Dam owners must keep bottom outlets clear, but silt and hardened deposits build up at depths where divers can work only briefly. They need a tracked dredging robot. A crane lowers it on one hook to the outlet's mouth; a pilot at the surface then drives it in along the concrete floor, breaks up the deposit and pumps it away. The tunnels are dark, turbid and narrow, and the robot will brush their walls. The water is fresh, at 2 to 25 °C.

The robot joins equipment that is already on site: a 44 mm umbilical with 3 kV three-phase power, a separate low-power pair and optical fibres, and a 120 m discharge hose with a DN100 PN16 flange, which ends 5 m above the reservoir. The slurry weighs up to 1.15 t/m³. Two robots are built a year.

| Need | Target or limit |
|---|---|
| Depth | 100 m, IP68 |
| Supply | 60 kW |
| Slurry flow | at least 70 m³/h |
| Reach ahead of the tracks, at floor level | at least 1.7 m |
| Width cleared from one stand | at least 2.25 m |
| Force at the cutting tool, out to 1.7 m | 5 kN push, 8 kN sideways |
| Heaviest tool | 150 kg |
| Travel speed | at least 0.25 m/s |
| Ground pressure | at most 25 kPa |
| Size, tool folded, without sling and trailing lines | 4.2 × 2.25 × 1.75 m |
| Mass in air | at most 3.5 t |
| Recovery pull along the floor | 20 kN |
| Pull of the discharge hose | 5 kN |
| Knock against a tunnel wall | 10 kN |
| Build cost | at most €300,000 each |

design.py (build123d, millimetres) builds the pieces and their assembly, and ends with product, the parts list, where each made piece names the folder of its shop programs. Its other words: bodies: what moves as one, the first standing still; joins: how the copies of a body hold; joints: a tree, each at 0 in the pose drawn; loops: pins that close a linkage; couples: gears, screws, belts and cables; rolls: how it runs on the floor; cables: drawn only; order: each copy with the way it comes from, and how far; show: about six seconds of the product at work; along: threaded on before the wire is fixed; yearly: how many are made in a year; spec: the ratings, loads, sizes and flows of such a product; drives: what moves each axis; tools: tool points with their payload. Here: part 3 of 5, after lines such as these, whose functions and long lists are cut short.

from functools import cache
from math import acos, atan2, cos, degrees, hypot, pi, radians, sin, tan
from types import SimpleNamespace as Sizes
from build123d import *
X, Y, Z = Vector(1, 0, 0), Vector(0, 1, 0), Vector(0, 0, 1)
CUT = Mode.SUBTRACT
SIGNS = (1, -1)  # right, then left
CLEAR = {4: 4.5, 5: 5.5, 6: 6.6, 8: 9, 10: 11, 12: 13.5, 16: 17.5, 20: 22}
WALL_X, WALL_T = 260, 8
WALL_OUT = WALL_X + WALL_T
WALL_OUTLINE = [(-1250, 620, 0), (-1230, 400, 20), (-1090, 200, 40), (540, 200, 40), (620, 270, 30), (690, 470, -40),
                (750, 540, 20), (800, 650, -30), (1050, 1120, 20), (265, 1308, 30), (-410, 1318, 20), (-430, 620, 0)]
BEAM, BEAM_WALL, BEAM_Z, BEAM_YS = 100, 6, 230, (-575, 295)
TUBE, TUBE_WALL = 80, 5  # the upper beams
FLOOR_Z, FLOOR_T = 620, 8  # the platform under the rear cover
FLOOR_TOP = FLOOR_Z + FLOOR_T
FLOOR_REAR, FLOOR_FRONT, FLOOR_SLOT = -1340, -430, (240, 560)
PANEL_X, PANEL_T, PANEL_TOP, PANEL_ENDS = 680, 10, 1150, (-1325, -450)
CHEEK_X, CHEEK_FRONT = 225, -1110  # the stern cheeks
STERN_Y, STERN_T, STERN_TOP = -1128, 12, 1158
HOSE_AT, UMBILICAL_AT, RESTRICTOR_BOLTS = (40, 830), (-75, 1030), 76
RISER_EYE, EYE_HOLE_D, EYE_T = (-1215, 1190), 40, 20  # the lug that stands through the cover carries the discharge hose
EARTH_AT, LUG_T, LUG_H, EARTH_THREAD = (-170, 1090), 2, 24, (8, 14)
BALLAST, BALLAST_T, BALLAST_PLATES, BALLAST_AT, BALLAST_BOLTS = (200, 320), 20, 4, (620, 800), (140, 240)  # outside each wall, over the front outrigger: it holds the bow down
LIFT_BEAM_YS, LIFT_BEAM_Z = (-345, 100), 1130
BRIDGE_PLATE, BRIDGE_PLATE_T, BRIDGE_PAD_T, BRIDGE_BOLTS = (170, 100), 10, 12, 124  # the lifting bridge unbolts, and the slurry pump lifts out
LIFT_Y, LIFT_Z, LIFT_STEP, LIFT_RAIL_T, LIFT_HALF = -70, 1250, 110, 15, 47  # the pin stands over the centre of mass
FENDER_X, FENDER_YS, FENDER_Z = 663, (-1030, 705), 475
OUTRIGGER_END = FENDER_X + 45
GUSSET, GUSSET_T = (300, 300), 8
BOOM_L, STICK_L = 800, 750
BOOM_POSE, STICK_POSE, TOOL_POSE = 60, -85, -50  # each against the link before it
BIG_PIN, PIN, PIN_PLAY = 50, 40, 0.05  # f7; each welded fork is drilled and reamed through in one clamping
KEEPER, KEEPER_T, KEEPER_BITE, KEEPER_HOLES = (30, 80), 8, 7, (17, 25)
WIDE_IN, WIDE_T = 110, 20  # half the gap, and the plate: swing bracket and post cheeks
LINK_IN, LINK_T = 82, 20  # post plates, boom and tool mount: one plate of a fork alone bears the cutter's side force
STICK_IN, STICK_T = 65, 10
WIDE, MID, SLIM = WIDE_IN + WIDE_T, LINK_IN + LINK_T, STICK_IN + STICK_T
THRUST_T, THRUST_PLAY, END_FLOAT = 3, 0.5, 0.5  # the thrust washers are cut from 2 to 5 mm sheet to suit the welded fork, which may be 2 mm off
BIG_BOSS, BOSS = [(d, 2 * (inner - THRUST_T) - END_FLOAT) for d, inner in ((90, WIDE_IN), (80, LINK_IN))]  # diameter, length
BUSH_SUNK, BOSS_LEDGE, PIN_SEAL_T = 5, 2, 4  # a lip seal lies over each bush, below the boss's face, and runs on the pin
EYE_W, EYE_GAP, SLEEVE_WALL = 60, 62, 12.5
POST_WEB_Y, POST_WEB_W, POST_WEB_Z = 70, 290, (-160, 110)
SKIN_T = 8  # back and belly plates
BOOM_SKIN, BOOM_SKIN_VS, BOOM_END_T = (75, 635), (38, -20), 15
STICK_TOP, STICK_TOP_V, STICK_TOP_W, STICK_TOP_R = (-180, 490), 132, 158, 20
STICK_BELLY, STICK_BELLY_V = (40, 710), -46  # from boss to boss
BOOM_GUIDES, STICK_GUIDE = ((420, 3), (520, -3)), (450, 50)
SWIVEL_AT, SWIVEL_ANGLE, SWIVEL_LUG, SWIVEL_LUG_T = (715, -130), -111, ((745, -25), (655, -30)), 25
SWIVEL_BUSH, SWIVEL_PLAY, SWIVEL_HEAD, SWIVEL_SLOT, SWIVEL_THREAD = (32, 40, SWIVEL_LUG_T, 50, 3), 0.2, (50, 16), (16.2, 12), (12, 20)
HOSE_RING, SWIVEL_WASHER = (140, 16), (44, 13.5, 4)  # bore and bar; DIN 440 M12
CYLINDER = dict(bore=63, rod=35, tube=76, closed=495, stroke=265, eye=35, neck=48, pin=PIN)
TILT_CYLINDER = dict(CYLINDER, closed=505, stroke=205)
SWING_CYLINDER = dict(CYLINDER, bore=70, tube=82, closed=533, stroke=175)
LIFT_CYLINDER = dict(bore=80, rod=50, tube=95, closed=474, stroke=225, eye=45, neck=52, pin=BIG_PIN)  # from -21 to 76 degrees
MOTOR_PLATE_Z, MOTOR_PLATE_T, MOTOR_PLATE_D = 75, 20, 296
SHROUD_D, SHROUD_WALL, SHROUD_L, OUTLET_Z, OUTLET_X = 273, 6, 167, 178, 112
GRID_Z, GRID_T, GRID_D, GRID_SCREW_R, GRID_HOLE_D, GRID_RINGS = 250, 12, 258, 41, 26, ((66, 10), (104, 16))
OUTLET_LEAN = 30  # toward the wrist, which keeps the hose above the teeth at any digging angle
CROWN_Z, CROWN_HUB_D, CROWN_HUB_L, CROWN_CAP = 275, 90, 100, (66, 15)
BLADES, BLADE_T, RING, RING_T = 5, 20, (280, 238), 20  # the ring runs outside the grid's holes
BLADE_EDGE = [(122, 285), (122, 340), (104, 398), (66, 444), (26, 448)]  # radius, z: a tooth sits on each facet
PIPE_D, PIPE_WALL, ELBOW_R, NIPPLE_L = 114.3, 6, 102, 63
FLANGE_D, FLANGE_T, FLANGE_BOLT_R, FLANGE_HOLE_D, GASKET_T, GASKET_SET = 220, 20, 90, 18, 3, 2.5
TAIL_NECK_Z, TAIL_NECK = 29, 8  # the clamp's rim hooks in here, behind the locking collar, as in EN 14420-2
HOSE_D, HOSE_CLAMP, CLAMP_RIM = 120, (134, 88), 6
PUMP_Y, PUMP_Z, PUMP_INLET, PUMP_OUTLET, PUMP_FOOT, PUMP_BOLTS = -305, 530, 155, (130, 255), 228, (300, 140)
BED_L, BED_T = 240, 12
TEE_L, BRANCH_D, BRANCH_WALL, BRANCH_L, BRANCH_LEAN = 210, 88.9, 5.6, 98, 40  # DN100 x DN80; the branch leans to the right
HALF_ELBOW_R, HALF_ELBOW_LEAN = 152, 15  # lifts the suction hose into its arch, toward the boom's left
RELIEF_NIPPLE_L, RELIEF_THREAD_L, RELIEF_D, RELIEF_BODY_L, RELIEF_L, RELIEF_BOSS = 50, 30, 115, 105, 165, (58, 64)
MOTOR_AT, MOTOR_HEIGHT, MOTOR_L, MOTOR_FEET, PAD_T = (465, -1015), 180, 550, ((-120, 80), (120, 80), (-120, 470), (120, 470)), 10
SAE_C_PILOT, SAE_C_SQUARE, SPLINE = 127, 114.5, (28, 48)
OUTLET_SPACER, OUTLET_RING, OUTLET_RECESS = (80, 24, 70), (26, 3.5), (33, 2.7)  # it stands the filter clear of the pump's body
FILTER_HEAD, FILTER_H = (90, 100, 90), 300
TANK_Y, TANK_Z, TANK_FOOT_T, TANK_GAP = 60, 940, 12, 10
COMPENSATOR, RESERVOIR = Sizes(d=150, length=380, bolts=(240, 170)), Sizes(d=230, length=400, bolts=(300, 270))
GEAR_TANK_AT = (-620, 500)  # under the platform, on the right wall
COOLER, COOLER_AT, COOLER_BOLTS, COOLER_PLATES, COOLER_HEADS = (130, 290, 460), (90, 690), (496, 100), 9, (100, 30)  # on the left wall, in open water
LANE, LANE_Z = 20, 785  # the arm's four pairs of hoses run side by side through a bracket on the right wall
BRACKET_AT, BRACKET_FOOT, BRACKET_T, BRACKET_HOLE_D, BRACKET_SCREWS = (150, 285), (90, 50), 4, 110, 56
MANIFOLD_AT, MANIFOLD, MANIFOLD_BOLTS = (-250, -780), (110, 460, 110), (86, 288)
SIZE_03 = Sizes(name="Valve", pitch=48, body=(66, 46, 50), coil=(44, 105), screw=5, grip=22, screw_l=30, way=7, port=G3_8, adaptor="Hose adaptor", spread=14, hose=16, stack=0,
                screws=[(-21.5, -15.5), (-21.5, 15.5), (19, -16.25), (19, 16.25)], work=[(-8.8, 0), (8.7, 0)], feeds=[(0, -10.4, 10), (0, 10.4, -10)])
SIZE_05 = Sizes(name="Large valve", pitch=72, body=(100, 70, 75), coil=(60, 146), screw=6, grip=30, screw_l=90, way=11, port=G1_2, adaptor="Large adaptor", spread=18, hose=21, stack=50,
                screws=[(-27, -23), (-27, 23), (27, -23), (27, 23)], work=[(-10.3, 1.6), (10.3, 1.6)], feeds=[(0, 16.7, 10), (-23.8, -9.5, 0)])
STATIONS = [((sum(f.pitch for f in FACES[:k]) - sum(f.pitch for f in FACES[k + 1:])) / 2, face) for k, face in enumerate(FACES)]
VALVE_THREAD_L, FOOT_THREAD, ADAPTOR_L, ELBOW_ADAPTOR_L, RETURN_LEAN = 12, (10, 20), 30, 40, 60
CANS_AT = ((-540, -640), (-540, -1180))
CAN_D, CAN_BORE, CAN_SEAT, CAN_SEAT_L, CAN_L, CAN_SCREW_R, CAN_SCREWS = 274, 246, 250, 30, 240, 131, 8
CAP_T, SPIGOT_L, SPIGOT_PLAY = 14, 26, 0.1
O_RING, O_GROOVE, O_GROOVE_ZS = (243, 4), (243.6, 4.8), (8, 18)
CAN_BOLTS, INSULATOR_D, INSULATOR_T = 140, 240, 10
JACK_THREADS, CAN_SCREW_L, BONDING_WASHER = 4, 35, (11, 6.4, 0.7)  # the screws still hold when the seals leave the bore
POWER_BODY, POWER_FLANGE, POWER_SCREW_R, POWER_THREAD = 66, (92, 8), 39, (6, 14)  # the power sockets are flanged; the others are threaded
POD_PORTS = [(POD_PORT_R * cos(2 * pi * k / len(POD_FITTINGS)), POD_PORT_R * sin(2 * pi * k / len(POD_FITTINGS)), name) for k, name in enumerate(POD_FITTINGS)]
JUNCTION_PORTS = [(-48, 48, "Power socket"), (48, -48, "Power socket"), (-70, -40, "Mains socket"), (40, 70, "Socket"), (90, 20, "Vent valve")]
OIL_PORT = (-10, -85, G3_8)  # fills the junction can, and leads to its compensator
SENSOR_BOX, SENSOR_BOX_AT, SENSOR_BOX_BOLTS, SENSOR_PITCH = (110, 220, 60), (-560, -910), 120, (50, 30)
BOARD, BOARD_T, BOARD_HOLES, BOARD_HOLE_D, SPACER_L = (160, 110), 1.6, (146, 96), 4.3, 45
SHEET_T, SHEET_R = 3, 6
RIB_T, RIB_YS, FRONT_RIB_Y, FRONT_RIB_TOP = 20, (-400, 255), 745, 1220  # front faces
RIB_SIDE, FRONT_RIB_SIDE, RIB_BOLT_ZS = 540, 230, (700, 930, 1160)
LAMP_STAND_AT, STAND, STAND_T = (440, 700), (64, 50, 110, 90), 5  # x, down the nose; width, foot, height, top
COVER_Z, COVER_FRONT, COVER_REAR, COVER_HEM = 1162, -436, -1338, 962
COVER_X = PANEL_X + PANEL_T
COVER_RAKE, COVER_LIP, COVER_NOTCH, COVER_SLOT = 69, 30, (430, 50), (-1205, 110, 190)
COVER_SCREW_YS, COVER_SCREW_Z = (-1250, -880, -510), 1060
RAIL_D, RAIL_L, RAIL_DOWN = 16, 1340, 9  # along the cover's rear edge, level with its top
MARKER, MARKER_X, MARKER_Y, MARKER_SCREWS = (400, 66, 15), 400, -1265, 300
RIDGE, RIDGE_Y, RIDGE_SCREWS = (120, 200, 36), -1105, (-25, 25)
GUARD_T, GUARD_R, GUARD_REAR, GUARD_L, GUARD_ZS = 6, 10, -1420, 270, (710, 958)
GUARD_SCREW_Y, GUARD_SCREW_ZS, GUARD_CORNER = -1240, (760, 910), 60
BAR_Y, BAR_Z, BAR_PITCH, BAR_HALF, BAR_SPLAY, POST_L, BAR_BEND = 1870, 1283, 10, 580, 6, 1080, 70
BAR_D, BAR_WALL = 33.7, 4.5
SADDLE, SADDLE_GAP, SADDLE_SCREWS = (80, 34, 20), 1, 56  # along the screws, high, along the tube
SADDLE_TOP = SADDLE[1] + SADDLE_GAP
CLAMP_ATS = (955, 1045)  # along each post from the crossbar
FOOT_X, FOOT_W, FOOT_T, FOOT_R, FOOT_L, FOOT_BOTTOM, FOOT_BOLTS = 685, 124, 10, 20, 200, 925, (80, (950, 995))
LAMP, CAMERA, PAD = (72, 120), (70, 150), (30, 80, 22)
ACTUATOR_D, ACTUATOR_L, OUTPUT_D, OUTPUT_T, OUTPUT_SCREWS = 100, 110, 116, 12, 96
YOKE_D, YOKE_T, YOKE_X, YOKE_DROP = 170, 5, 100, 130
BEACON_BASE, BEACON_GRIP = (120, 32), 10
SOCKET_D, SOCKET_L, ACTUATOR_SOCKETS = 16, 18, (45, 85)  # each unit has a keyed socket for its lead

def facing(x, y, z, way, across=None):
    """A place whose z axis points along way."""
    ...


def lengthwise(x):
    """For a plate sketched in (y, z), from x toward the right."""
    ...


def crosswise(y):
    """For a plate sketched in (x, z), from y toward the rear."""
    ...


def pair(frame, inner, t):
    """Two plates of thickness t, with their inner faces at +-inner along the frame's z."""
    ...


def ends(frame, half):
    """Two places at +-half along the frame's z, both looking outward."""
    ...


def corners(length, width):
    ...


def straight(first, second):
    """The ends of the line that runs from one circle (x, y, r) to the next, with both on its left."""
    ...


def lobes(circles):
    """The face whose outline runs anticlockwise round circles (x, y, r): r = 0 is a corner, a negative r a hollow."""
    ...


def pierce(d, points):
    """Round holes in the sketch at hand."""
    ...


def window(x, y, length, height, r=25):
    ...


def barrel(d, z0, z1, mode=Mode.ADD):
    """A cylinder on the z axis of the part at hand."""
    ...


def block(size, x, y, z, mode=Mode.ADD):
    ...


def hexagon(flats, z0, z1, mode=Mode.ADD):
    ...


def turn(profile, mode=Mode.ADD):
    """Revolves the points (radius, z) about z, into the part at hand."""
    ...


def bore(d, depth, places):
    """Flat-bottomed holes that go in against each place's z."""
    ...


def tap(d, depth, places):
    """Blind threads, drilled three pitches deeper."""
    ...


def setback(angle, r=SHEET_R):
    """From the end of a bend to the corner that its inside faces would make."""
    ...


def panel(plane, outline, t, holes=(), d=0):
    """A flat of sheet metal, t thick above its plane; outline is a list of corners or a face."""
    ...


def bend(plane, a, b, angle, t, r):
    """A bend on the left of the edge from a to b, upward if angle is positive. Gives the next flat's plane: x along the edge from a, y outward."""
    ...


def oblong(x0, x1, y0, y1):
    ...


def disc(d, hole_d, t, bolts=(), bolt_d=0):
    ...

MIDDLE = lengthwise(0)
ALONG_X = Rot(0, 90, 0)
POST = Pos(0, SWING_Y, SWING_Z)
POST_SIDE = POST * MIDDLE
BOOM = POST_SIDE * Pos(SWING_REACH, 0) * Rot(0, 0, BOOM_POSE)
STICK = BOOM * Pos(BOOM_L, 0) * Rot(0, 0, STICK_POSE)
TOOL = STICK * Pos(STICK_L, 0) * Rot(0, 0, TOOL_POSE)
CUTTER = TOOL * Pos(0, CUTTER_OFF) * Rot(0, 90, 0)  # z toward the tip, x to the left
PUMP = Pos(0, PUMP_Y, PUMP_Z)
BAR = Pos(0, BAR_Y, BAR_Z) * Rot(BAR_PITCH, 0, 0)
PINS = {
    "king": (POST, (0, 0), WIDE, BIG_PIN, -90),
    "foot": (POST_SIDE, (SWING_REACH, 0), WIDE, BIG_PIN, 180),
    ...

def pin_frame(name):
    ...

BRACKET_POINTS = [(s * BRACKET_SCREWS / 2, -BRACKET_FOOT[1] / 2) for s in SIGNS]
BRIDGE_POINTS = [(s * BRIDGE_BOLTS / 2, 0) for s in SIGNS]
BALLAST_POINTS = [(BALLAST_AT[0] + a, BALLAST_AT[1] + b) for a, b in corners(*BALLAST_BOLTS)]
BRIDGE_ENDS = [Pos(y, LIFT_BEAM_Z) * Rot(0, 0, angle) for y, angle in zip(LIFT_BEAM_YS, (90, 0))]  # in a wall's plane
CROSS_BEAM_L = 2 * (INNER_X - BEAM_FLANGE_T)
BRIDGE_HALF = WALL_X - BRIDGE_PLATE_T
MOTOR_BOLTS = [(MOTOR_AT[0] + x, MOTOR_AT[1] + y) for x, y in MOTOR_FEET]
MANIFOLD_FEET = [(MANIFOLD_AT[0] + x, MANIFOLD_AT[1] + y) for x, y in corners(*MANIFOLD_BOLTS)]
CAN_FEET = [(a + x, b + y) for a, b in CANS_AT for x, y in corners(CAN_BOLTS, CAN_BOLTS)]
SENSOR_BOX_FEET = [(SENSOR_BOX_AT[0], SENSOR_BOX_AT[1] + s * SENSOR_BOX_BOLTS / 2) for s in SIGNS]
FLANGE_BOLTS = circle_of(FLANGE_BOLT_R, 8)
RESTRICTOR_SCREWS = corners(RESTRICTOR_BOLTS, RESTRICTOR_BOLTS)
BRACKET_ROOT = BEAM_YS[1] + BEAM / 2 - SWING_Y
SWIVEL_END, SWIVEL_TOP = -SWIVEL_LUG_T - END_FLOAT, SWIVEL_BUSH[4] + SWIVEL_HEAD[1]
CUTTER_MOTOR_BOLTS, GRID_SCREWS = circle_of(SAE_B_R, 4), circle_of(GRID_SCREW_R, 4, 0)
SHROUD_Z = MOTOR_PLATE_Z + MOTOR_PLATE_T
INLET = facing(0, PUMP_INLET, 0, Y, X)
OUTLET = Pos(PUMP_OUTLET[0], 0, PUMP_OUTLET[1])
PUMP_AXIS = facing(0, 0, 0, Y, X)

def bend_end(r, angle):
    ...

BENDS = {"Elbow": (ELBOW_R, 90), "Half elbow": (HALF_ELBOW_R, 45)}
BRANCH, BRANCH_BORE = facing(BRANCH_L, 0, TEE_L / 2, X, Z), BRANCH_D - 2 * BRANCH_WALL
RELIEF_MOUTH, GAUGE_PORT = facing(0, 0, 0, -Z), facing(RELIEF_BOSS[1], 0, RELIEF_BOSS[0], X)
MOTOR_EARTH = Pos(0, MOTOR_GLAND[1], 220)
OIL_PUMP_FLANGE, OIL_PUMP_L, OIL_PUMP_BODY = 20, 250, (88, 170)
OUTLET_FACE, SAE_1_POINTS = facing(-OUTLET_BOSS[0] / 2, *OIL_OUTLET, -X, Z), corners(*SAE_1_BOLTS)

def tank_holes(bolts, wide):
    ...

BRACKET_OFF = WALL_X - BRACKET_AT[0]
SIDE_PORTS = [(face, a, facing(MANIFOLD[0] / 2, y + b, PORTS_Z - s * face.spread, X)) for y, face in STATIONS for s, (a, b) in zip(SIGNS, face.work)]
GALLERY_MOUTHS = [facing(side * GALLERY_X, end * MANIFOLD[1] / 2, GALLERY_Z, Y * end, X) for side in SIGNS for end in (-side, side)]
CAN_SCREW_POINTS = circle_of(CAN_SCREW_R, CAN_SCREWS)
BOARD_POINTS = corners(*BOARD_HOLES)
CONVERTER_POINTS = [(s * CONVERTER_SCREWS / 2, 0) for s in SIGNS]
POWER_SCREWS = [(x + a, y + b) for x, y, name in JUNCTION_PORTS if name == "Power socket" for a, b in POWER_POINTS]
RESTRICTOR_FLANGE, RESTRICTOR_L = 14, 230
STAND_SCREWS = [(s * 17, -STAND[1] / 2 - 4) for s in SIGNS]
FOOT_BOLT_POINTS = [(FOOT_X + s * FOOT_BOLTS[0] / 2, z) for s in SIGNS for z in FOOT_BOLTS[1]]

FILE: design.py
def make_lamp_stand():
    width, foot, height, top = STAND
    t = r = STAND_T
    with BuildPart() as stand:
        panel(Plane.XY, oblong(-width / 2, width / 2, -foot, 0), t, STAND_SCREWS, CLEAR[8])
        upright = bend(Plane.XY, (-width / 2, 0), (width / 2, 0), 90, t, r)
        panel(upright, oblong(0, width, 0, height - 2 * (t + r)), t)
        shelf = bend(upright, (0, height - 2 * (t + r)), (width, height - 2 * (t + r)), -90, t, r)
        panel(shelf, oblong(0, width, 0, top), t, [(width / 2, top / 2 + 4 + s * SADDLE_SCREWS / 2) for s in SIGNS], CLEAR[8])
    return stand.part


# ======== Rear cover and guards ========

MARKER_POINTS = [(s * MARKER_SCREWS / 2, 0) for s in SIGNS]
RIDGE_POINTS = [(x, 30) for x in RIDGE_SCREWS]


def make_rear_cover():
    t, r = SHEET_T, SHEET_R
    half, front, rear = COVER_X - r, COVER_FRONT - r, COVER_REAR + setback(COVER_RAKE)
    drop, rake = COVER_Z - COVER_HEM - r, (COVER_Z - COVER_HEM) / tan(radians(COVER_RAKE))
    with BuildPart() as cover:
        top = Plane.XY.offset(COVER_Z)
        with BuildSketch(mode=Mode.PRIVATE) as deck:
            Polygon(*oblong(-half, half, rear, front), align=None)
            window(0, *COVER_SLOT, 30)  # for the riser lug
            pierce(CLEAR[4], [(s * MARKER_X + a, MARKER_Y) for s in SIGNS for a, _ in MARKER_POINTS])
        panel(top, deck.sketch, t, [(a, RIDGE_Y + b) for a, b in RIDGE_POINTS], CLEAR[5])

        length = front - rear - 2 * t
        for s in SIGNS:
            a, b = ((s * half, front - t), (s * half, rear + t))[::s]
            flat = lambda y, down: (abs(a[1] - y), down) if rear < y < front else ((a[1] - y) * s, down)
            outline = [flat(front - t, 0), flat(rear + t, 0), flat(COVER_REAR - rake + 1, drop), flat(front - t, drop)]
            panel(bend(top, a, b, -90, t, r), outline, t, [flat(y, COVER_Z - r - COVER_SCREW_Z) for y in COVER_SCREW_YS], CLEAR[8])

        wide, slope = 2 * (half - t), (COVER_Z - COVER_HEM) / sin(radians(COVER_RAKE)) - setback(COVER_RAKE)
        with BuildSketch(mode=Mode.PRIVATE) as stern:
            Polygon((0, 0), (wide, 0), (wide + r, 12), (wide + r, slope), (-r, slope), (-r, 12), align=None)
            window(wide / 2, slope, COVER_NOTCH[0], 2 * (slope - COVER_NOTCH[1]), 15)  # for the hose and the umbilical
        panel(bend(top, (half - t, rear), (t - half, rear), -COVER_RAKE, t, r), stern.sketch, t)
        panel(bend(top, (t - half, front), (half - t, front), -90, t, r), oblong(0, wide, 0, COVER_LIP), t)
    return cover.part


def make_cover_rail():
    """Stiffens the cover over its notch, and takes the rub of ropes."""
    return disc(RAIL_D, 0, RAIL_L)


def make_marker():
    with BuildPart() as marker:
        with BuildSketch():
            SlotOverall(*MARKER[:2])
        extrude(amount=MARKER[2])
        tap(4, 10, [facing(x, y, 0, -Z) for x, y in MARKER_POINTS])
    return marker.part


def make_ridge():
    """A fairing that leads ropes over the riser lug; it runs out forward."""
    width, length, height = RIDGE
    with BuildPart() as ridge:
        for y, w, h in ((0, width, height), (length, width / 2, 4)):
            with BuildSketch(Plane.XZ.offset(-y)):
                Polygon((-w / 2, 0), (w / 2, 0), (w / 2, 2), (w / 5, h), (-w / 5, h), (-w / 2, 2), align=None)
        loft()
        bore(3.7, 16, [facing(x, y, 0, -Z) for x, y in RIDGE_POINTS])
    return ridge.part


GUARD_W = COVER_X - CHEEK_X  # between its legs


def make_guard():
    """A U that stands on z = 0, its back's inside face on y = 0."""
    t, r, high = GUARD_T, GUARD_R, GUARD_ZS[1] - GUARD_ZS[0]
    half, leg, screws = GUARD_W / 2 - r, GUARD_L - t - r, GUARD_SCREW_Y - GUARD_REAR - t - r
    with BuildPart() as guard:
        panel(Plane.XZ, oblong(-half, half, 0, high), t)
        for s in SIGNS:
            a, b = ((s * half, high), (s * half, 0))[::s]
            outline = lobes([(0, 0, 0), (high, 0, 0), *[(u, leg - GUARD_CORNER, GUARD_CORNER) for u in (high - GUARD_CORNER, GUARD_CORNER)]])
            panel(bend(Plane.XZ, a, b, -90, t, r), outline, t, [(abs(a[1] - z + GUARD_ZS[0]), screws) for z in GUARD_SCREW_ZS], CLEAR[10])
    return guard.part


# ======== Camera bar ========

POST_WAY = Vector(sin(radians(BAR_SPLAY)), -cos(radians(BAR_SPLAY)))
CLAMPS = {s: [BAR * Pos(s * (BAR_HALF + POST_WAY.X * at), POST_WAY.Y * at) * Rot(0, 0, s * BAR_SPLAY + 90) for at in CLAMP_ATS] for s in SIGNS}
SADDLE_POINTS = [(0, s * SADDLE_SCREWS / 2) for s in SIGNS]


def make_camera_bar():
    """Both posts and the crossbar are one tube"""
    foot = Vector(BAR_HALF, 0) + POST_WAY * POST_L
    with BuildPart() as bar:
        with BuildLine() as path:
            FilletPolyline(foot, (BAR_HALF, 0), (-BAR_HALF, 0), (-foot.X, foot.Y), radius=BAR_BEND)
        with BuildSketch(Plane(foot, z_dir=-POST_WAY)):
            Circle(BAR_D / 2)
            Circle(BAR_D / 2 - BAR_WALL, mode=CUT)
        sweep(path=path.wire())
    return bar.part


SADDLE_HOLES = [facing(y, SADDLE_GAP, SADDLE[2] / 2, -Y) for _, y in SADDLE_POINTS]
ROUND_TUBE = Pos(-SADDLE[2] / 2, 0) * Plane.YZ.location  # stands a saddle on a tube along x


def half_clamp(hole_d):
    """One half of a split clamp; the gap between the halves lets the screws squeeze the tube."""
    with BuildPart() as half:
        with BuildSketch():
            with Locations((0, SADDLE_GAP)):
                RectangleRounded(*SADDLE[:2], 2, align=(Align.CENTER, Align.MIN))
            Circle(BAR_D / 2, mode=CUT)
        extrude(amount=SADDLE[2])
        bore(hole_d, SADDLE[1], SADDLE_HOLES)
    return half.part


def make_saddle():
    return half_clamp(CLEAR[8])


def make_post_saddle():
    return make_saddle()


def make_post_seat():
    return half_clamp(8)


def make_right_bar_foot():
    """An angle on the front rib, whose shelf carries the post's seats."""
    t, r, angle = FOOT_T, FOOT_R, 90 - BAR_PITCH
    underside = (BAR * Pos(0, 0, -SADDLE_TOP - t)).position
    corner = underside.Z - (underside.Y - FRONT_RIB_Y - t) * tan(radians(BAR_PITCH)) - setback(angle, r)
    left, right = FOOT_X - FOOT_W / 2, FOOT_X + FOOT_W / 2
    with BuildPart() as foot:
        back = Plane.XZ.offset(-FRONT_RIB_Y - t)
        panel(back, oblong(left, right, FOOT_BOTTOM, corner), t, FOOT_BOLT_POINTS, CLEAR[10])
        shelf = bend(back, (left, corner), (right, corner), -angle, t, r)
        panel(shelf, lobes([(0, 0, 0), (FOOT_W, 0, 0), (FOOT_W - 15, FOOT_L - 15, 15), (15, FOOT_L - 15, 15)]), t)
    return foot.part


def make_left_bar_foot():
    with BuildPart() as foot:
        add(mirror(make_right_bar_foot(), Plane.YZ, mode=Mode.PRIVATE))
    return foot.part


PAD_HOLES = [facing(x, y, 0, -Z) for x, y in SADDLE_POINTS]
LAMP_Z = PAD[2] + LAMP[0] / 2 - 5


def clamp_foot():
    """A unit's foot is the other half of its clamp: a seat and two M8 threads, in the part at hand."""
    block((PAD[0], PAD[1], PAD[2] + 8), 0, 0, 0)
    with Locations(Pos(0, 0, -SADDLE_GAP) * ALONG_X):
        barrel(BAR_D, -ACTUATOR_D, ACTUATOR_D, CUT)
    bore(8, 18, PAD_HOLES)


def lead_socket(back, z):
    """A unit's socket, on its -y side, in the part at hand."""
    with Locations(facing(0, 0, z, -Y)):
        barrel(SOCKET_D, 0, back + SOCKET_L)


def can_on_pad(d, length):
    """A lamp or camera that looks along y."""
    with BuildPart() as unit:
        with Locations(Pos(0, 0, LAMP_Z) * PUMP_AXIS):
            barrel(d - 10, -length / 2, length / 2)
            barrel(d, length / 2 - 20, length / 2 + 10)
            barrel(d - 16, length / 2 + 6, length / 2 + 10, CUT)
        lead_socket(length / 2, LAMP_Z)
        clamp_foot()
    return unit.part


SONAR_L, SONAR_SOCKET, BEACON_SOCKET = 215, (42, 70), (19, 55)


def make_sonar():
    with BuildPart() as sonar:
        turn([(0, PAD[2]), (42, PAD[2]), (42, 135), (52, 140), (52, SONAR_L - 25), (30, SONAR_L), (0, SONAR_L)])
        lead_socket(*SONAR_SOCKET)
        clamp_foot()
    return sonar.part


BEACON_L, BEACON_TURN = 230, Rot(0, 0, -45)  # its socket stands clear of the screws

def make_beacon():
    with BuildPart() as beacon:
        barrel(BEACON_BASE[0], 0, BEACON_BASE[1])
        fillet(beacon.edges().filter_by(GeomType.CIRCLE).sort_by(Axis.Z)[-1], 14)
        turn([(0, 0), (19, 0), (19, 90), (13, 100), (13, BEACON_L - 8), (7, BEACON_L), (0, BEACON_L)])
        with Locations(BEACON_TURN):
            lead_socket(*BEACON_SOCKET)
        bore(15, BEACON_BASE[1] - BEACON_GRIP, [Pos(x, y, BEACON_BASE[1]) for x, y in SADDLE_POINTS])
        bore(CLEAR[8], BEACON_GRIP, [Pos(x, y, BEACON_GRIP) for x, y in SADDLE_POINTS])
    return beacon.part


OUTPUT_POINTS = [(0, s * OUTPUT_SCREWS / 2) for s in SIGNS]
OUTPUT_Z = ACTUATOR_L + OUTPUT_T
OUTPUT_HOLES = [Pos(x, y, OUTPUT_Z) for x, y in OUTPUT_POINTS]


def make_actuator_case():
    with BuildPart() as case:
        barrel(ACTUATOR_D, PAD[2], ACTUATOR_L - 0.5)
        chamfer(case.edges().filter_by(GeomType.CIRCLE), 2)
        for z in ACTUATOR_SOCKETS:
            lead_socket(ACTUATOR_D / 2, z)
        bore(40, 50, [Pos(0, 0, ACTUATOR_L)])
        clamp_foot()
    return case.part


def make_actuator_output():
    with BuildPart() as output:
        barrel(39.9, ACTUATOR_L - 49.9, ACTUATOR_L)
        barrel(OUTPUT_D, ACTUATOR_L, OUTPUT_Z)
        bore(8, OUTPUT_T, OUTPUT_HOLES)
    return output.part


def make_yoke():
    """A round plate on the pan output with a leg for the tilt actuator; z points down."""
    t = r = YOKE_T
    half, edge, drop = ACTUATOR_D / 2 - 5, YOKE_X - r, YOKE_DROP - t - r
    with BuildPart() as yoke:
        panel(Plane.XY, lobes([(edge, -half, 0), (edge, half, 0), (0, 0, YOKE_D / 2)]), t, OUTPUT_POINTS, CLEAR[8])
        leg = bend(Plane.XY, (edge, half), (edge, -half), 90, t, r)
        panel(leg, lobes([(0, 0, 0), (2 * half, 0, 0), (half, drop, half)]), t, [(half, drop + b) for _, b in SADDLE_POINTS], CLEAR[8])
    return yoke.part


CAMERA_EARS, CAMERA_Z = 8, 42


def make_tilt_camera():
    """Looks along x, on a flange for the tilt output."""
    with BuildPart() as camera:
        with BuildSketch():
            SlotCenterToCenter(OUTPUT_SCREWS, 26, rotation=90)
            pierce(CLEAR[8], OUTPUT_POINTS)
        extrude(amount=CAMERA_EARS)
        with Locations(Pos(0, 0, CAMERA_Z) * ALONG_X):
            barrel(72, -65, 55)
            barrel(SOCKET_D, -65 - SOCKET_L, 0)
            barrel(80, 45, 75)
            barrel(60, 71, 75, CUT)
    return camera.part


# ======== Standard screws ========

KEYS = {4: 3, 5: 4, 6: 5, 8: 6, 10: 8, 12: 10, 16: 14, 20: 17}
CAP_HEADS = {4: 7, 5: 8.5, 6: 10, 8: 13, 10: 16, 12: 18, 16: 24, 20: 30}
HEX_HEADS = {8: (13, 5.3), 10: (16, 6.4), 12: (18, 7.5), 16: (24, 10)}
BUTTON_HEADS = {4: (7.6, 2.2, 2.5), 8: (14, 4.4, 5), 10: (17.5, 5.5, 6)}
NUTS = {"ISO7040 M8": 9.2, "ISO7040 M12": 14.4}


@cache
def standard(name):
    """A screw, nut or rod by its designation."""
    kind, size = name.split()
    d, length = (float(v) for v in (size.lstrip("M") + "x0").split("x")[:2])
    with BuildPart() as piece:
        if name in NUTS:
            hexagon(HEX_HEADS[d][0], 0, NUTS[name])
            barrel(d, 0, NUTS[name], CUT)
        else:
            barrel(d, -length, 0)
        if kind == "ISO4762":
            barrel(CAP_HEADS[d], 0, d)
            hexagon(KEYS[d], 0.45 * d, d, CUT)
        if kind == "ISO4017":
            hexagon(HEX_HEADS[d][0], 0, HEX_HEADS[d][1])
        if kind == "ISO7380":
            head, high, key = BUTTON_HEADS[d]
            turn([(0, 0), (head / 2, 0), (head / 2, 0.15 * high), (0.4 * head, 0.6 * high), (0.25 * head, high), (0, high)])
            hexagon(key, 0.4 * high, high, CUT)
        if kind == "TAPPING":
            barrel(9.1, 0, 3.9)
    return piece.part


# ======== Where each copy goes, in the order of assembly ========
# Screws are A4-80, and those that have no lock nut are set with thread locker.

places, bodies, joins, joints, loops, order = {}, {"frame": []}, [], [], [], []
bench = [order]  # the list of steps being written: the robot's, or that of a group built aside
SCREW_NAMES = {"ISO4762": "Cap screw", "ISO4017": "Hex bolt", "ISO7380": "Button screw", "ISO7040": "Lock nut", "ROD": "Tie rod", "TAPPING": "Tapping screw"}
fasteners = {}


def xyz(v):
    return [round(c, 4) for c in v]


def z_of(place):
    return Plane(place).z_dir


def x_of(place):
    return Plane(place).x_dir


def copy_of(name, place, body):
    places.setdefault(name, []).append(place)
    bodies.setdefault(body, []).append(f"{name}-{len(places[name])}")
    return bodies[body][-1]


def step(copies, way, travel):
    """Puts copies on from way; a list of moves is a path from their place outward."""
    bench[-1].append({"put": copies, **({"path": way} if isinstance(way, list) else {"from": xyz(way), "travel": travel})})


def fit(name, spots, way=None, travel=300, body="frame"):
    """Fits a copy at each spot, from way or else along the spot's own z. Gives their names."""
    copies, by_way = [copy_of(name, spot, body) for spot in spots], {}
    for copy, spot in zip(copies, spots):
        by_way.setdefault(tuple(xyz(z_of(spot))) if way is None else 0, []).append(copy)
    for own, some in by_way.items():
        step(some, own or way, travel)
    return copies


def fit_unit(fixed, moving, way, travel=300):
    """The fixed and the moving part of a bought unit, each as (name, place, body)."""
    copies = [copy_of(*fixed), copy_of(*moving)]
    step(copies, way, travel)
    return copies


def screw(designation, spots, body="frame", way=None):
    kind, size = designation.split()
    name = f"{SCREW_NAMES[kind]} {size}"
    fasteners[name] = designation
    return fit(name, spots, way, float((size + "x20").split("x")[1]) + 5, body)


def join(how, these, those):
    joins.extend([a, b, how] for a in these for b in those)


def aside(name):
    bench[-1].append({"group": name, "steps": []})
    bench.append(bench[-1][-1]["steps"])


def bring(way, travel=600):
    bench.pop()
    step(["@" + bench[-1][-1]["group"]], way, travel)


def hinge(name, on, moves, place, **more):
    joints.append({"name": name, "type": "hinge", "on": on, "moves": moves, "at": xyz(place.position), "axis": xyz(z_of(place)), **more})


def under(z):
    """Turns a screw over, with its head's seat at z."""
    return Pos(0, 0, z) * Rot(180, 0, 0)


PIN_PIECES = {(WIDE, BIG_PIN): "Main pin", (MID, BIG_PIN): "Lift pin", (MID, PIN): "Link pin", (SLIM, PIN): "Short pin", (LIFT_HALF, PIN): "Sling pin"}
SLEEVE_PIECES = {(WIDE, BIG_PIN): "Long sleeve", (MID, BIG_PIN): "Lift sleeve", (MID, PIN): "Link sleeve", (SLIM, PIN): "Short sleeve"}


def fit_pin(name, body):
    _, _, half, d, angle = PINS[name]
    seat = pin_frame(name) * Pos(0, 0, half) * Rot(0, 0, angle)
    keeper = seat * Pos(d / 2 - KEEPER_BITE, 0)
    fit(PIN_PIECES[half, d], [seat], travel=2 * half + 10, body=body)
    fit("Keeper", [keeper], [xyz(x_of(seat) * (KEEPER_BITE + 2)), xyz(z_of(seat) * 40)], body=body)
    screw("ISO4762 M8x16", [keeper * Pos(KEEPER_HOLES[0], s * KEEPER_HOLES[1], KEEPER_T) for s in SIGNS], body)


def weld_sleeves(names, side, plate, body):
    """The sleeves of these pins on one plate of their fork, welded in line on a mandrel."""
    for name in names:
        spot = ends(pin_frame(name), EYE_GAP / 2)[side]
        join("weld", fit(SLEEVE_PIECES[PINS[name][2:4]], [spot], -z_of(spot), 20, body), plate)


def press_bushes(name, middle, length, boss, body, travel=60):
    join("press", fit(name, ends(middle, length / 2), travel=travel, body=body), boss)


def bush_boss(kind, middle, sizes, boss, body):
    """Two bushes, the seals over them, and a nipple."""
    press_bushes(f"{kind} bush", middle, sizes[1] - 2 * BUSH_SUNK, boss, body)
    press_bushes(f"{kind} seal", middle, sizes[1] - 2 * (BUSH_SUNK - PIN_SEAL_T), boss, body, 15)
    fit("Grease nipple", [middle * facing(sizes[0] / 2, 0, 0, X)], travel=15, body=body)


def fit_pivot(name, kind, sizes, way, body):
    """The link stands in its fork with room to spare: a thrust washer slides in from way at each end of its boss, and the pin goes through."""
    fit(f"{kind} washer", ends(pin_frame(name), (sizes[1] + END_FLOAT) / 2), way, 150, body)
    fit_pin(name, body)


cylinder_places = {}


def fit_cylinder(name, base_pin, rod_pin, on, moves, way, sizes=CYLINDER, piece="Cylinder", flip=False):
    """A cylinder between two pins: its barrel hinges on one link, and its rod closes the loop to the next."""
    base, tip, axis = pin_frame(base_pin).position, pin_frame(rod_pin).position, z_of(pin_frame(base_pin))
    spot, out = facing(*base, -axis if flip else axis, tip - base), (tip - base).length - sizes["closed"]
    cylinder_places[name] = spot
    hinge(f"{name} barrel", on, f"{name} barrel", pin_frame(base_pin))
    joints.append({"name": f"{name} rod", "type": "slide", "on": f"{name} barrel", "moves": f"{name} rod", "at": xyz(tip), "axis": xyz(x_of(spot)),
                   "range": [round(-out, 2), round(sizes["stroke"] - out, 2)]})
    loops.append({"between": [f"{name} rod", moves], "at": xyz(tip), "axis": xyz(axis)})
    return fit_unit((f"{piece} barrel", spot, f"{name} barrel"), (f"{piece} rod", spot * Pos((tip - base).length, 0), f"{name} rod"), way, 700)


# The folded arm lies between the walls and under the camera bar: the controller unfolds it first, as "after" says.
# Its keep-out interlock works out each link's place from the in-rod sensors, and stops any move 50 mm short of the robot itself:
#   with the boom over 25 degrees, that bounds stick and swing under the camera bar; with the stick folded past -115, tilt ends at -105, clear of the lift cylinder.
# It also slows the swing as the cutter's pressure rises, and lowers the boom no further once the attitude sensor shows the bow lifting.
hinge("swing", "frame", "post", POST, range=[-35, 35], after={"boom": -25, "stick": 35})
hinge("boom", "post", "boom", BOOM, range=[-20 - BOOM_POSE, 75 - BOOM_POSE], after={"stick": -15})
hinge("stick", "boom", "stick", STICK, range=[-130 - STICK_POSE, -10 - STICK_POSE], after={"boom": -35})
hinge("tilt", "stick", "tool", TOOL, range=[-125 - TOOL_POSE, -25 - TOOL_POSE])
hinge("cutter", "tool", "crown", CUTTER)  # forward is the way that the teeth lead, in which the ground's drag tightens the pilot pick

# ---- The frame: MAG fillet welds in a jig
RIGHT_WALL, LEFT_WALL = pair(MIDDLE, WALL_X, WALL_T)
left_wall = fit("Wall", [LEFT_WALL], Z)
cross_beams = fit("Cross beam", [facing(-CROSS_BEAM_L / 2, y, BEAM_Z, X, Y) for y in BEAM_YS], X, 1000)
upper, lower = pair(POST, WIDE_IN, WIDE_T)
brackets = fit("Swing bracket", [lower], Y)
join("weld", brackets, cross_beams[1:])
swing_web = fit("Swing web", [POST * Pos(-WIDE_T / 2, BRACKET_ROOT + 100) * MIDDLE], Z)
brackets += fit("Swing bracket", [upper], Z)
join("weld", swing_web, brackets)
anchors = []
for side, spot in enumerate(pair(POST, LINK_IN, LINK_T)):
    aside(f"swing anchor {side + 1}")
    anchors += fit("Swing anchor", [spot], Z)
    weld_sleeves(["right swing base", "left swing base"], side, anchors[-1:], "frame")
    bring(X)
BED_Z = PUMP_Z - PUMP_FOOT - BED_T
bed = fit("Pump bed", [Pos(0, PUMP_Y, BED_Z)], X)
right_wall = fit("Wall", [RIGHT_WALL], X)
walls = right_wall + left_wall
join("weld", walls, cross_beams + brackets + anchors + bed)
for side, wall in enumerate(walls):
    join("weld", fit("Bridge pad", [pair(MIDDLE, WALL_OUT, BRIDGE_PAD_T)[side] * end for end in BRIDGE_ENDS], X * SIGNS[side], 50), [wall])
for beam, y in zip(cross_beams, BEAM_YS):
    join("weld", fit("Beam flange", [facing(s * CROSS_BEAM_L / 2, y, BEAM_Z, X * s, Y) for s in SIGNS]), [beam])
TUBE_Z = FLOOR_Z - TUBE / 2
bearers = fit("Rear beam", [facing(-OUTRIGGER_END, FENDER_YS[0], TUBE_Z, X, Y)], Z)
join("weld", bearers, walls)
for s, wall in zip(SIGNS, walls):
    bearers += fit("Floor bearer", [facing(s * WALL_OUT, FLOOR_FRONT, TUBE_Z, X * s, Y)])
    outrigger = fit("Outrigger", [facing(s * WALL_OUT, FENDER_YS[1], TUBE_Z, X * s, Y * s)])
    join("weld", bearers[-1:] + outrigger, [wall])
    post = fit("Sill post", [Pos(s * (WALL_OUT + TUBE / 2), BEAM_YS[1], BEAM_Z + BEAM / 2)])
    sill = fit("Sill", [facing(s * (WALL_OUT + TUBE / 2), FLOOR_FRONT + TUBE / 2, TUBE_Z, Y, X)], X * s)
    join("weld", post, [wall, cross_beams[1]])
    join("weld", sill, [wall, *post, *outrigger, bearers[-1]])
    gusset = Pos(s * (WALL_OUT + TUBE / 2), FENDER_YS[1], FLOOR_Z + GUSSET_T / 2) * Rot(0, 90 - 90 * s, 0) * Pos(0, 0, -GUSSET_T / 2)
    join("weld", fit("Gusset", [gusset], Z, 50), outrigger + sill)
    for y, beam in zip(FENDER_YS, (bearers[:1], outrigger)):
        join("weld", fit("Crush tube", [Pos(s * FENDER_X, y, FLOOR_Z - TUBE)], travel=100), beam)
platform = fit("Platform", [Pos(0, 0, FLOOR_Z)], -Y, 1000)
join("weld", platform, walls + bearers)
cheeks = fit("Stern cheek", pair(MIDDLE, CHEEK_X, PANEL_T), Z, 600)
stern = fit("Stern plate", [crosswise(STERN_Y)], -Y)
join("weld", stern, cheeks)
join("weld", cheeks + stern + fit("Side panel", pair(MIDDLE, PANEL_X, PANEL_T), Z, 600), platform)
join("weld", fit("Riser lug", [lengthwise(-EYE_T / 2)], -Y), stern)
join("weld", fit("Tow lug", [lengthwise(-EYE_T / 2)], -Y), bearers[:1] + platform)


# ---- Edge trims, and the housings' ribs, whose screws are driven from the empty channel
def across(s, front, t):
    """For a rib or a block of foam on either side."""
    return crosswise(front) if s > 0 else Pos(0, front - t) * Rot(0, 0, 180) * crosswise(0)


low, high = straight(*WALL_OUTLINE[7:9])
for s, wall in zip(SIGNS, walls):
    trim = lengthwise(s * (WALL_X + WALL_T / 2)) * facing(*(low + high) / 2, high - low, (high - low).cross(Z))
    join("clamp", fit("Edge trim", [trim], x_of(trim), 30), [wall])
    fit("Rib", [across(s, y, RIB_T) for y in RIB_YS], X * s, 700)
    fit("Front rib", [across(s, FRONT_RIB_Y, RIB_T)], X * s, 700)
    screw("ISO7380 M10x30", [facing(s * WALL_X, y - RIB_T / 2, z, X * -s) for y in (*RIB_YS, FRONT_RIB_Y) for z in RIB_BOLT_ZS])
    for k in range(BALLAST_PLATES):
        fit("Ballast plate", [pair(MIDDLE, WALL_OUT + k * BALLAST_T, BALLAST_T)[s < 0] * Pos(*BALLAST_AT)], X * s, 700)
    screw("ISO4762 M10x90", [facing(s * (WALL_OUT + BALLAST_PLATES * BALLAST_T), y, z, X * s) for y, z in BALLAST_POINTS])


def hang(name, s, at, wide, bolts, way, travel=1200):
    """A tank or the cooler, on the inside of a wall. Gives its middle."""
    spot = facing(s * (WALL_X - TANK_GAP - wide / 2), *at, Y, X * -s)
    fit(name, [spot], way, travel)
    screw("ISO4762 M8x20", [spot * hole for hole in tank_holes(bolts, wide)])
    return spot.position


GEAR_TANK = hang("Compensator", 1, GEAR_TANK_AT, COMPENSATOR.d, COMPENSATOR.bolts, [[-175, 0, 0], [0, 0, 1000]])


# ---- The slurry pump and its pipes
def clamp_hose(tail, spot, body="frame"):
    for angle in (0, 180):
        shell = spot * Rot(0, 0, angle) * Pos(0, 0, TAIL_NECK_Z - CLAMP_RIM / 2)
        join("clamp", fit("Hose clamp", [shell], Plane(shell).y_dir, 70, body), tail)


def weld_bend(start, body="frame", name="Elbow"):
    """An elbow that begins at start and turns toward its x, with a hose tail. Gives the elbow and the tail's place."""
    end = start * bend_end(*BENDS[name])
    elbow, tail = fit(name, [start], body=body), fit("Hose tail", [end], body=body)
    join("weld", elbow, tail)
    clamp_hose(tail, end, body)
    return elbow, end


def flanged_pipe(name, mouth, pipe, length, bend_name, turn_by, angle=0):
    """Flange, pipe, elbow and hose tail on one of the pump's mouths; the pipe is turned by angle, the elbow by turn_by. Gives the pipe's place and the tail's."""
    fit("Gasket", [mouth], travel=20)
    aside(name)
    flange = fit("Pipe flange", [mouth * Pos(0, 0, GASKET_SET)])
    start = mouth * Pos(0, 0, GASKET_SET + FLANGE_T)
    straight_at = start * Rot(0, 0, angle)
    straight_pipe = fit(pipe, [straight_at])
    elbow, tail = weld_bend(start * Pos(0, 0, length) * Rot(0, 0, turn_by), name=bend_name)
    join("weld", straight_pipe, flange + elbow)
    if pipe == "Tee":
        join("weld", fit("Relief nipple", [straight_at * BRANCH], travel=50), straight_pipe)
    bring(z_of(mouth), 100)
    for spot in (start * Pos(*p) for p in FLANGE_BOLTS):
        outward = (spot.position - start.position).normalized()
        toward_bend = round(outward.dot(z_of(tail)), 3) * (pipe != "Tee")
        dodge = outward * 160 if toward_bend > 0.8 else z_of(tail) * -200
        screw("ISO4017 M16x45", [spot], way=[xyz(z_of(start) * 60), xyz(dodge), xyz(Y * 1500)] if toward_bend > 0 else None)
    return straight_at, tail


def flanged_tail(name, spot):
    """A hose tail at spot, with its flange behind it."""
    aside(name)
    flange, tail = fit("Pipe flange", [spot * under(0)]), fit("Hose tail", [spot])
    join("weld", flange, tail)
    bring(-Y, 300)
    return tail


aside("slurry pump")
slurry_pump = fit_unit(("Pump casing", PUMP, "frame"), ("Impeller", PUMP * PUMP_AXIS, "impeller"), Z)
hinge("slurry pump", "frame", "impeller", PUMP * PUMP_AXIS * under(0))  # forward, the vanes trail
TEE, SUCTION = flanged_pipe("suction pipe", PUMP * INLET, "Tee", TEE_L, "Half elbow", -90 - HALF_ELBOW_LEAN, BRANCH_LEAN - 90)
_, DISCHARGE = flanged_pipe("discharge pipe", PUMP * OUTLET, "Nipple", NIPPLE_L, "Elbow", -90)
bring(Z, 1100)
screw("ISO4762 M16x35", [Pos(x, PUMP_Y + y) * under(BED_Z) for x, y in corners(*PUMP_BOLTS)])

# Both tails at the stern wear, and unbolt: the inner one passes through the plate, the outer one stays on the discharge hose
SPOOL = facing(HOSE_AT[0], STERN_Y - STERN_T, HOSE_AT[1], Y, X)
RISER = SPOOL * under(-2 * FLANGE_T - GASKET_SET)
clamp_hose(flanged_tail("stern spool", SPOOL), SPOOL * Rot(0, 0, 90))
fit("Gasket", [SPOOL * under(-FLANGE_T)], travel=20)
riser_tail = flanged_tail("riser flange", RISER)
screw("ISO4017 M16x55", [RISER * Pos(*p) for p in FLANGE_BOLTS])
clamp_hose(riser_tail, RISER)

aside("lifting bridge")
lift_beams = fit("Lift beam", [facing(-BRIDGE_HALF, y, LIFT_BEAM_Z, X, Y) for y in LIFT_BEAM_YS], X)
for beam, end in zip(lift_beams, BRIDGE_ENDS):
    for s, side in zip(SIGNS, pair(MIDDLE, BRIDGE_HALF, BRIDGE_PLATE_T)):
        join("weld", fit("Bridge plate", [side * end], X * s, 50), [beam])
join("weld", fit("Lift rail", pair(MIDDLE, LIFT_HALF - LIFT_RAIL_T, LIFT_RAIL_T), Z), lift_beams)
bring(Z, 400)
for end, past_beam in zip(BRIDGE_ENDS, (Y, Z)):
    for s in SIGNS:
        screw("ISO4017 M16x30", [facing(s * BRIDGE_HALF, *xyz((end * Pos(*p)).position)[:2], X * -s) for p in BRIDGE_POINTS], way=[xyz(X * -s * 45), xyz(past_beam * 1500)])

# ---- The power unit and the valves
MOTOR = Pos(*MOTOR_AT, FLOOR_TOP + PAD_T + MOTOR_HEIGHT)
OIL_PUMP = MOTOR * facing(0, 0, 0, -Y, X)
fit("Motor pad", [Pos(MOTOR_AT[0], y, FLOOR_TOP) for _, y in MOTOR_BOLTS[::2]])
aside("power unit")
power_motor = fit_unit(("Power motor", MOTOR, "frame"), ("Motor shaft", MOTOR * PUMP_AXIS, "power shaft"), Z)
fit_unit(("Oil pump", OIL_PUMP, "frame"), ("Oil pump shaft", OIL_PUMP, "power shaft"), -Y)
hinge("power unit", "frame", "power shaft", MOTOR * PUMP_AXIS)
screw("ISO4762 M12x40", [OIL_PUMP * Pos(x, y, OIL_PUMP_FLANGE) for x, y in corners(SAE_C_SQUARE, SAE_C_SQUARE)])
# The filter hangs on the pump's outlet and on nothing else, so no tolerance strains the flange
OUTLET_AT = OIL_PUMP * OUTLET_FACE
FILTER = Pos((OUTLET_AT * Pos(0, 0, OUTLET_SPACER[2] + FILTER_HEAD[0] / 2)).position)
aside("outlet spacer")
fit("Outlet spacer", [OUTLET_AT])
fit("Outlet ring", ends(OUTLET_AT * Pos(0, 0, OUTLET_SPACER[2] / 2), (OUTLET_SPACER[2] - OUTLET_RECESS[1]) / 2), travel=20)
bring(-X, 100)
fit("Filter", [FILTER], -X, 100)
screw("ISO4762 M10x180", [OUTLET_AT * Pos(*p, OUTLET_SPACER[2] + FILTER_HEAD[0]) for p in SAE_1_POINTS])
bring(Z)
screw("ISO4762 M16x45", [Pos(*p) * under(FLOOR_Z) for p in MOTOR_BOLTS])

VALVE_BANK = Pos(*MANIFOLD_AT, FLOOR_TOP)
VALVES = [(VALVE_BANK * Pos(0, y, MANIFOLD[2] + face.stack), face) for y, face in STATIONS]
aside("valve bank")
fit("Manifold", [VALVE_BANK])
fit("Flow compensator", [spot * Pos(0, 0, -face.stack) for spot, face in VALVES if face.stack])
for size in (SIZE_03, SIZE_05):
    seats = [spot for spot, face in VALVES if face is size]
    fit(size.name, seats)
    screw(f"ISO4762 M{size.screw}x{size.screw_l}", [spot * Pos(a, b, size.grip) for spot in seats for a, b in size.screws])
    fit(size.adaptor, [VALVE_BANK * port for face, _, port in SIDE_PORTS if face is size], travel=20)
PORT_SEATS = [VALVE_BANK * mouth for mouth in GALLERY_MOUTHS]
ELBOWS = [PORT_SEATS[0], PORT_SEATS[2] * Rot(0, 0, -RETURN_LEAN)]
fit("Port plug", PORT_SEATS[1::2], travel=20)
fit("Elbow adaptor", ELBOWS, travel=20)
bring(Z)
screw("ISO4762 M10x25", [Pos(*p) * under(FLOOR_Z) for p in MANIFOLD_FEET])

# ---- The two cans, closed and tested on the bench
CAN_Z = FLOOR_TOP + INSULATOR_T + CAP_T
LID_TOP = CAN_Z + CAN_L + CAP_T
BOARD_ZS = [CAN_Z + SPIGOT_L + SPACER_L + k * (SPACER_L + BOARD_T) for k in range(3)]


def fit_o_rings(cap):
    rings = [copy_of("O-ring", cap * Pos(0, 0, z), "frame") for z in O_GROOVE_ZS]
    bench[-1].append({"put": rings, "in_place": "opened"})  # stretched over the spigot


def screw_cap(cap):
    """Toothed washers under two of the heads bite through the anodising, and earth the cap to the tube."""
    seats = [cap * Pos(*p) * under(-CAP_T) for p in CAN_SCREW_POINTS]
    fit("Bonding washer", seats[::4], travel=20)
    screw(f"ISO4762 M6x{CAN_SCREW_L}", [seat * Pos(0, 0, 0 if k % 4 else BONDING_WASHER[2]) for k, seat in enumerate(seats)])


for (x, y), lid, ports in zip(CANS_AT, ("Pod lid", "Junction lid"), (POD_PORTS, JUNCTION_PORTS)):
    base, top = Pos(x, y, CAN_Z), Pos(x, y) * under(CAN_Z + CAN_L)
    inside = base * Pos(0, 0, SPIGOT_L)
    fit("Insulator", [Pos(x, y, FLOOR_TOP)], travel=600)
    aside(f"can under the {lid.lower()}")
    fit("Can base", [base])
    fit_o_rings(base)
    if ports is POD_PORTS:
        fit("Converter", [inside])
        screw("ISO4762 M4x12", [inside * Pos(a, b, 4) for a, b in CONVERTER_POINTS])
        for z, card in zip(BOARD_ZS, ("Controller", "Driver board", "Driver board")):
            fit("Spacer", [Pos(x + a, y + b, z - SPACER_L) for a, b in BOARD_POINTS], travel=20)
            fit(card, [Pos(x, y, z)])
        screw("ISO4762 M4x10", [Pos(x + a, y + b, BOARD_ZS[-1] + BOARD_T) for a, b in BOARD_POINTS])
    else:
        fit("Transformer", [inside])
        screw("ISO4762 M8x40", [inside * Pos(0, 0, 25)])
    fit("Can tube", [base])
    screw_cap(base)
    aside(lid.lower())
    fit(lid, [top])
    fit_o_rings(top)
    for a, b, name in ports:
        fit(name, [Pos(x + a, y + b, LID_TOP)], travel=50)
    if ports is JUNCTION_PORTS:
        screw("ISO4762 M6x20", [Pos(x + a, y + b, LID_TOP + POWER_FLANGE[1]) for a, b in POWER_SCREWS])
        fit("Hose adaptor", [Pos(x + OIL_PORT[0], y + OIL_PORT[1], LID_TOP)], travel=20)
    bring(Z, 100)
    screw_cap(top)
    bring(Z)
screw("ISO4762 M10x35", [Pos(*p) * under(FLOOR_Z) for p in CAN_FEET])
fit("Sensor box", [Pos(*SENSOR_BOX_AT, FLOOR_TOP)], travel=600)
screw("ISO4762 M10x25", [Pos(*p) * under(FLOOR_Z) for p in SENSOR_BOX_FEET])
RESTRICTOR = facing(UMBILICAL_AT[0], STERN_Y - STERN_T, UMBILICAL_AT[1], -Y, X)
fit("Restrictor", [RESTRICTOR])
screw("ISO4762 M10x25", [RESTRICTOR * Pos(a, b, RESTRICTOR_FLANGE) for a, b in RESTRICTOR_SCREWS])
EARTHS = [facing(EARTH_AT[0], STERN_Y, EARTH_AT[1], Y, -Z), MOTOR * MOTOR_EARTH, *[Pos(*at, LID_TOP) for at in CANS_AT[::-1]]]
fit("Earth lug", EARTHS, travel=30)
screw("ISO4762 M8x12", [spot * Pos(0, 0, LUG_T) for spot in EARTHS])

# ---- The swing cylinders, the tanks and the cooler over them, and the arm
swing_cylinder = fit_cylinder("right swing", "right swing base", "right swing rod", "frame", "post", Y, SWING_CYLINDER, "Swing cylinder")
fit_cylinder("left swing", "left swing base", "left swing rod", "frame", "post", Y, SWING_CYLINDER, "Swing cylinder", flip=True)
fit_pin("right swing base", "frame")
fit_pin("left swing base", "frame")
RELIEF_AT = TEE * BRANCH * Pos(0, 0, RELIEF_NIPPLE_L - RELIEF_THREAD_L + 4)
fit("Relief valve", [RELIEF_AT], travel=RELIEF_THREAD_L)
fit("Suction sensor", [RELIEF_AT * GAUGE_PORT], travel=20)
hang("Cooler", -1, COOLER_AT, COOLER[0], COOLER_BOLTS, [[10, 0, 0], [0, 1300, 0]])
MOTOR_TANK = hang("Compensator", -1, (TANK_Y, TANK_Z), COMPENSATOR.d, COMPENSATOR.bolts, [[10, 0, 0], [0, 1300, 0]])
OIL_TANK = hang("Reservoir", 1, (TANK_Y, TANK_Z), RESERVOIR.d, RESERVOIR.bolts, [[-10, 0, 0], [0, 1300, 0]])
BRACKET = facing(WALL_X, BRACKET_AT[1], LANE_Z, -X, -Z)
fit("Hose bracket", [BRACKET], travel=50)
screw("ISO4762 M8x12", [BRACKET * Pos(a, b, BRACKET_T) for a, b in BRACKET_POINTS])
fit("Hose grommet", [BRACKET * facing(0, 2 * BRACKET_T, BRACKET_OFF, -Y)], travel=30)


def weld_fork(name, frame, inner, t, pins, body):
    """Both plates of a fork, each with its sleeves; the returned function brings one of them to the link."""
    def one(side, way=None):
        spot = pair(frame, inner, t)[side]
        aside(f"{name.lower()} {side + 1}")
        plate = fit(name, [spot], body=body)
        weld_sleeves(pins, side, plate, body)
        bring(way or z_of(frame) * SIGNS[side], 250)
        return plate
    return one


aside("swing post")
KING_BOSS = POST * Rot(0, 0, -90)
boss = fit("Main boss", [KING_BOSS * Pos(0, 0, -BIG_BOSS[1] / 2)], body="post")
post_plate = weld_fork("Post plate", POST, LINK_IN, LINK_T, ["right swing rod", "left swing rod"], "post")
plates = post_plate(0) + post_plate(1)
web = fit("Post web", [POST * facing(0, POST_WEB_Y, sum(POST_WEB_Z) / 2, Y, X)], body="post")
post_cheek = weld_fork("Post cheek", POST_SIDE, WIDE_IN, WIDE_T, ["lift base"], "post")
join("weld", plates, boss + web)
join("weld", post_cheek(0) + post_cheek(1), web)
bush_boss("Main", KING_BOSS, BIG_BOSS, boss, "post")
bring(Y)
fit_pivot("king", "Main", BIG_BOSS, [xyz(X * 200), xyz(Y * 1000)], "frame")
fit_pin("right swing rod", "post")
fit_pin("left swing rod", "post")


def skin_at(link, span, v):
    return link * facing(sum(span) / 2, v, 0, Y, X)


def weld_guides(spots, side, body):
    join("weld", fit("Hose guide", spots, X, body=body), side)
    fit("Guide liner", spots, travel=30, body=body)


aside("boom")
boom_side = weld_fork("Boom side", BOOM, LINK_IN, LINK_T, ["lift rod", "stick base"], "boom")
sides = boom_side(1)
FOOT_BOSS = BOOM * Rot(0, 0, 180)
boss = fit("Main boss", [FOOT_BOSS * Pos(0, 0, -BIG_BOSS[1] / 2)], body="boom")
skins = fit("Boom skin", [skin_at(BOOM, BOOM_SKIN, v) for v in BOOM_SKIN_VS], X, body="boom")
boom_end = fit("Boom end", [BOOM * facing(BOOM_SKIN[1] - SKIN_T - BOOM_END_T, (sum(BOOM_SKIN_VS) + SKIN_T) / 2, 0, X, Y)], travel=50, body="boom")
sides += boom_side(0)
join("weld", sides, boss + skins + boom_end)
join("weld", skins, boom_end)
weld_guides([BOOM * facing(*p, MID, X, Z) for p in BOOM_GUIDES], sides[1:], "boom")
SWIVEL = BOOM * Pos(*SWIVEL_AT, -MID - SWIVEL_LUG_T) * Rot(0, 0, SWIVEL_ANGLE) * under(0)  # z outward, x along the hose

RING_AT = SWIVEL * facing(0, 0, SWIVEL_TOP - SWIVEL_SLOT[1] + HOSE_RING[0] / 2 + HOSE_RING[1], X, Z)
lug = fit("Swivel lug", [pair(BOOM, MID, SWIVEL_LUG_T)[1]], -X, 50, "boom")
join("weld", lug, sides[:1])
join("press", fit("Swivel bush", [SWIVEL], travel=40, body="boom"), lug)
hinge("hose ring", "boom", "hose ring", SWIVEL, holds_by="load")  # the hose turns it
aside("hose ring")
join("weld", fit("Swivel stub", [SWIVEL], body="hose ring"), fit("Hose ring", [RING_AT], -X, 30, "hose ring"))
bring(-X, 50)
fit("Swivel washer", [SWIVEL * under(SWIVEL_END)], travel=30, body="hose ring")
screw("ISO4762 M12x20", [SWIVEL * under(SWIVEL_END - SWIVEL_WASHER[2])], "hose ring")
bush_boss("Main", FOOT_BOSS, BIG_BOSS, boss, "boom")
bring(Y)
fit_pivot("foot", "Main", BIG_BOSS, Y, "post")
lift_cylinder = fit_cylinder("boom", "lift base", "lift rod", "post", "boom", Y, LIFT_CYLINDER, "Lift cylinder", flip=True)
fit_pin("lift base", "post")
fit_pin("lift rod", "boom")
stick_cylinder = fit_cylinder("stick", "stick base", "stick rod", "boom", "stick", Z)
fit_pin("stick base", "boom")

aside("stick")
stick_side = weld_fork("Stick side", STICK, STICK_IN, STICK_T, ["stick rod", "tilt base"], "stick")
sides = stick_side(1)
STICK_BOSSES = [STICK * Rot(0, 0, 180), STICK * Pos(STICK_L, 0)]
bosses = fit("Stick boss", [middle * Pos(0, 0, -BOSS[1] / 2) for middle in STICK_BOSSES], body="stick")
skins = fit("Stick belly", [skin_at(STICK, STICK_BELLY, STICK_BELLY_V)], X, body="stick")
sides += stick_side(0)
skins += fit("Stick top", [skin_at(STICK, STICK_TOP, STICK_TOP_V)], body="stick")
join("weld", sides, bosses + skins)
weld_guides([STICK * facing(*STICK_GUIDE, SLIM, X, Z)], sides[1:], "stick")
for middle, boss in zip(STICK_BOSSES, bosses):
    bush_boss("Stick", middle, BOSS, [boss], "stick")
TILT_WAY = (pin_frame("tilt rod").position - pin_frame("tilt base").position).normalized()
tilt_cylinder = fit_cylinder("tilt", "tilt base", "tilt rod", "stick", "tool", TILT_WAY, TILT_CYLINDER, "Tilt cylinder", flip=True)
fit_pin("tilt base", "stick")
bring(Y)
fit_pivot("elbow", "Stick", BOSS, x_of(BOOM), "boom")
fit_pin("stick rod", "stick")

aside("cutter head")
motor_plate = fit("Motor plate", [CUTTER * Pos(0, 0, MOTOR_PLATE_Z)], body="tool")
tool_cheek = weld_fork("Tool cheek", TOOL, LINK_IN, LINK_T, ["tilt rod"], "tool")
shroud = fit("Shroud", [CUTTER * Pos(0, 0, SHROUD_Z)], body="tool")
join("weld", tool_cheek(0) + tool_cheek(1) + shroud, motor_plate)
SUCTION_MOUTH = CUTTER * facing(OUTLET_X, 0, OUTLET_Z, X, -Y) * Rot(0, 0, OUTLET_LEAN)
nipple = fit("Nipple", [SUCTION_MOUTH], body="tool")
elbow, TOOL_TAIL = weld_bend(SUCTION_MOUTH * Pos(0, 0, NIPPLE_L), "tool")
join("weld", nipple, shroud + elbow)
cutter_motor = fit_unit(("Cutter motor", CUTTER, "tool"), ("Cutter shaft", CUTTER, "crown"), -z_of(CUTTER), 600)
screw("ISO4762 M12x40", [CUTTER * Pos(a, b, SHROUD_Z) for a, b in CUTTER_MOTOR_BOLTS], "tool")
fit("Inlet grid", [CUTTER * Pos(0, 0, GRID_Z)], body="tool")
screw("ISO4762 M8x25", [CUTTER * Pos(a, b, GRID_Z + GRID_T) for a, b in GRID_SCREWS], "tool")
aside("crown")
hub = fit("Crown hub", [CUTTER * Pos(0, 0, CROWN_Z)], body="crown")
CAP_AT = CUTTER * Pos(0, 0, CROWN_Z + CROWN_HUB_L)
fit("Crown cap", [CAP_AT], travel=30, body="crown")  # captive under the blades' noses
ring = fit("Crown ring", [CUTTER * Pos(0, 0, BLADE_EDGE[0][1] - RING_T)], -z_of(CUTTER), body="crown")
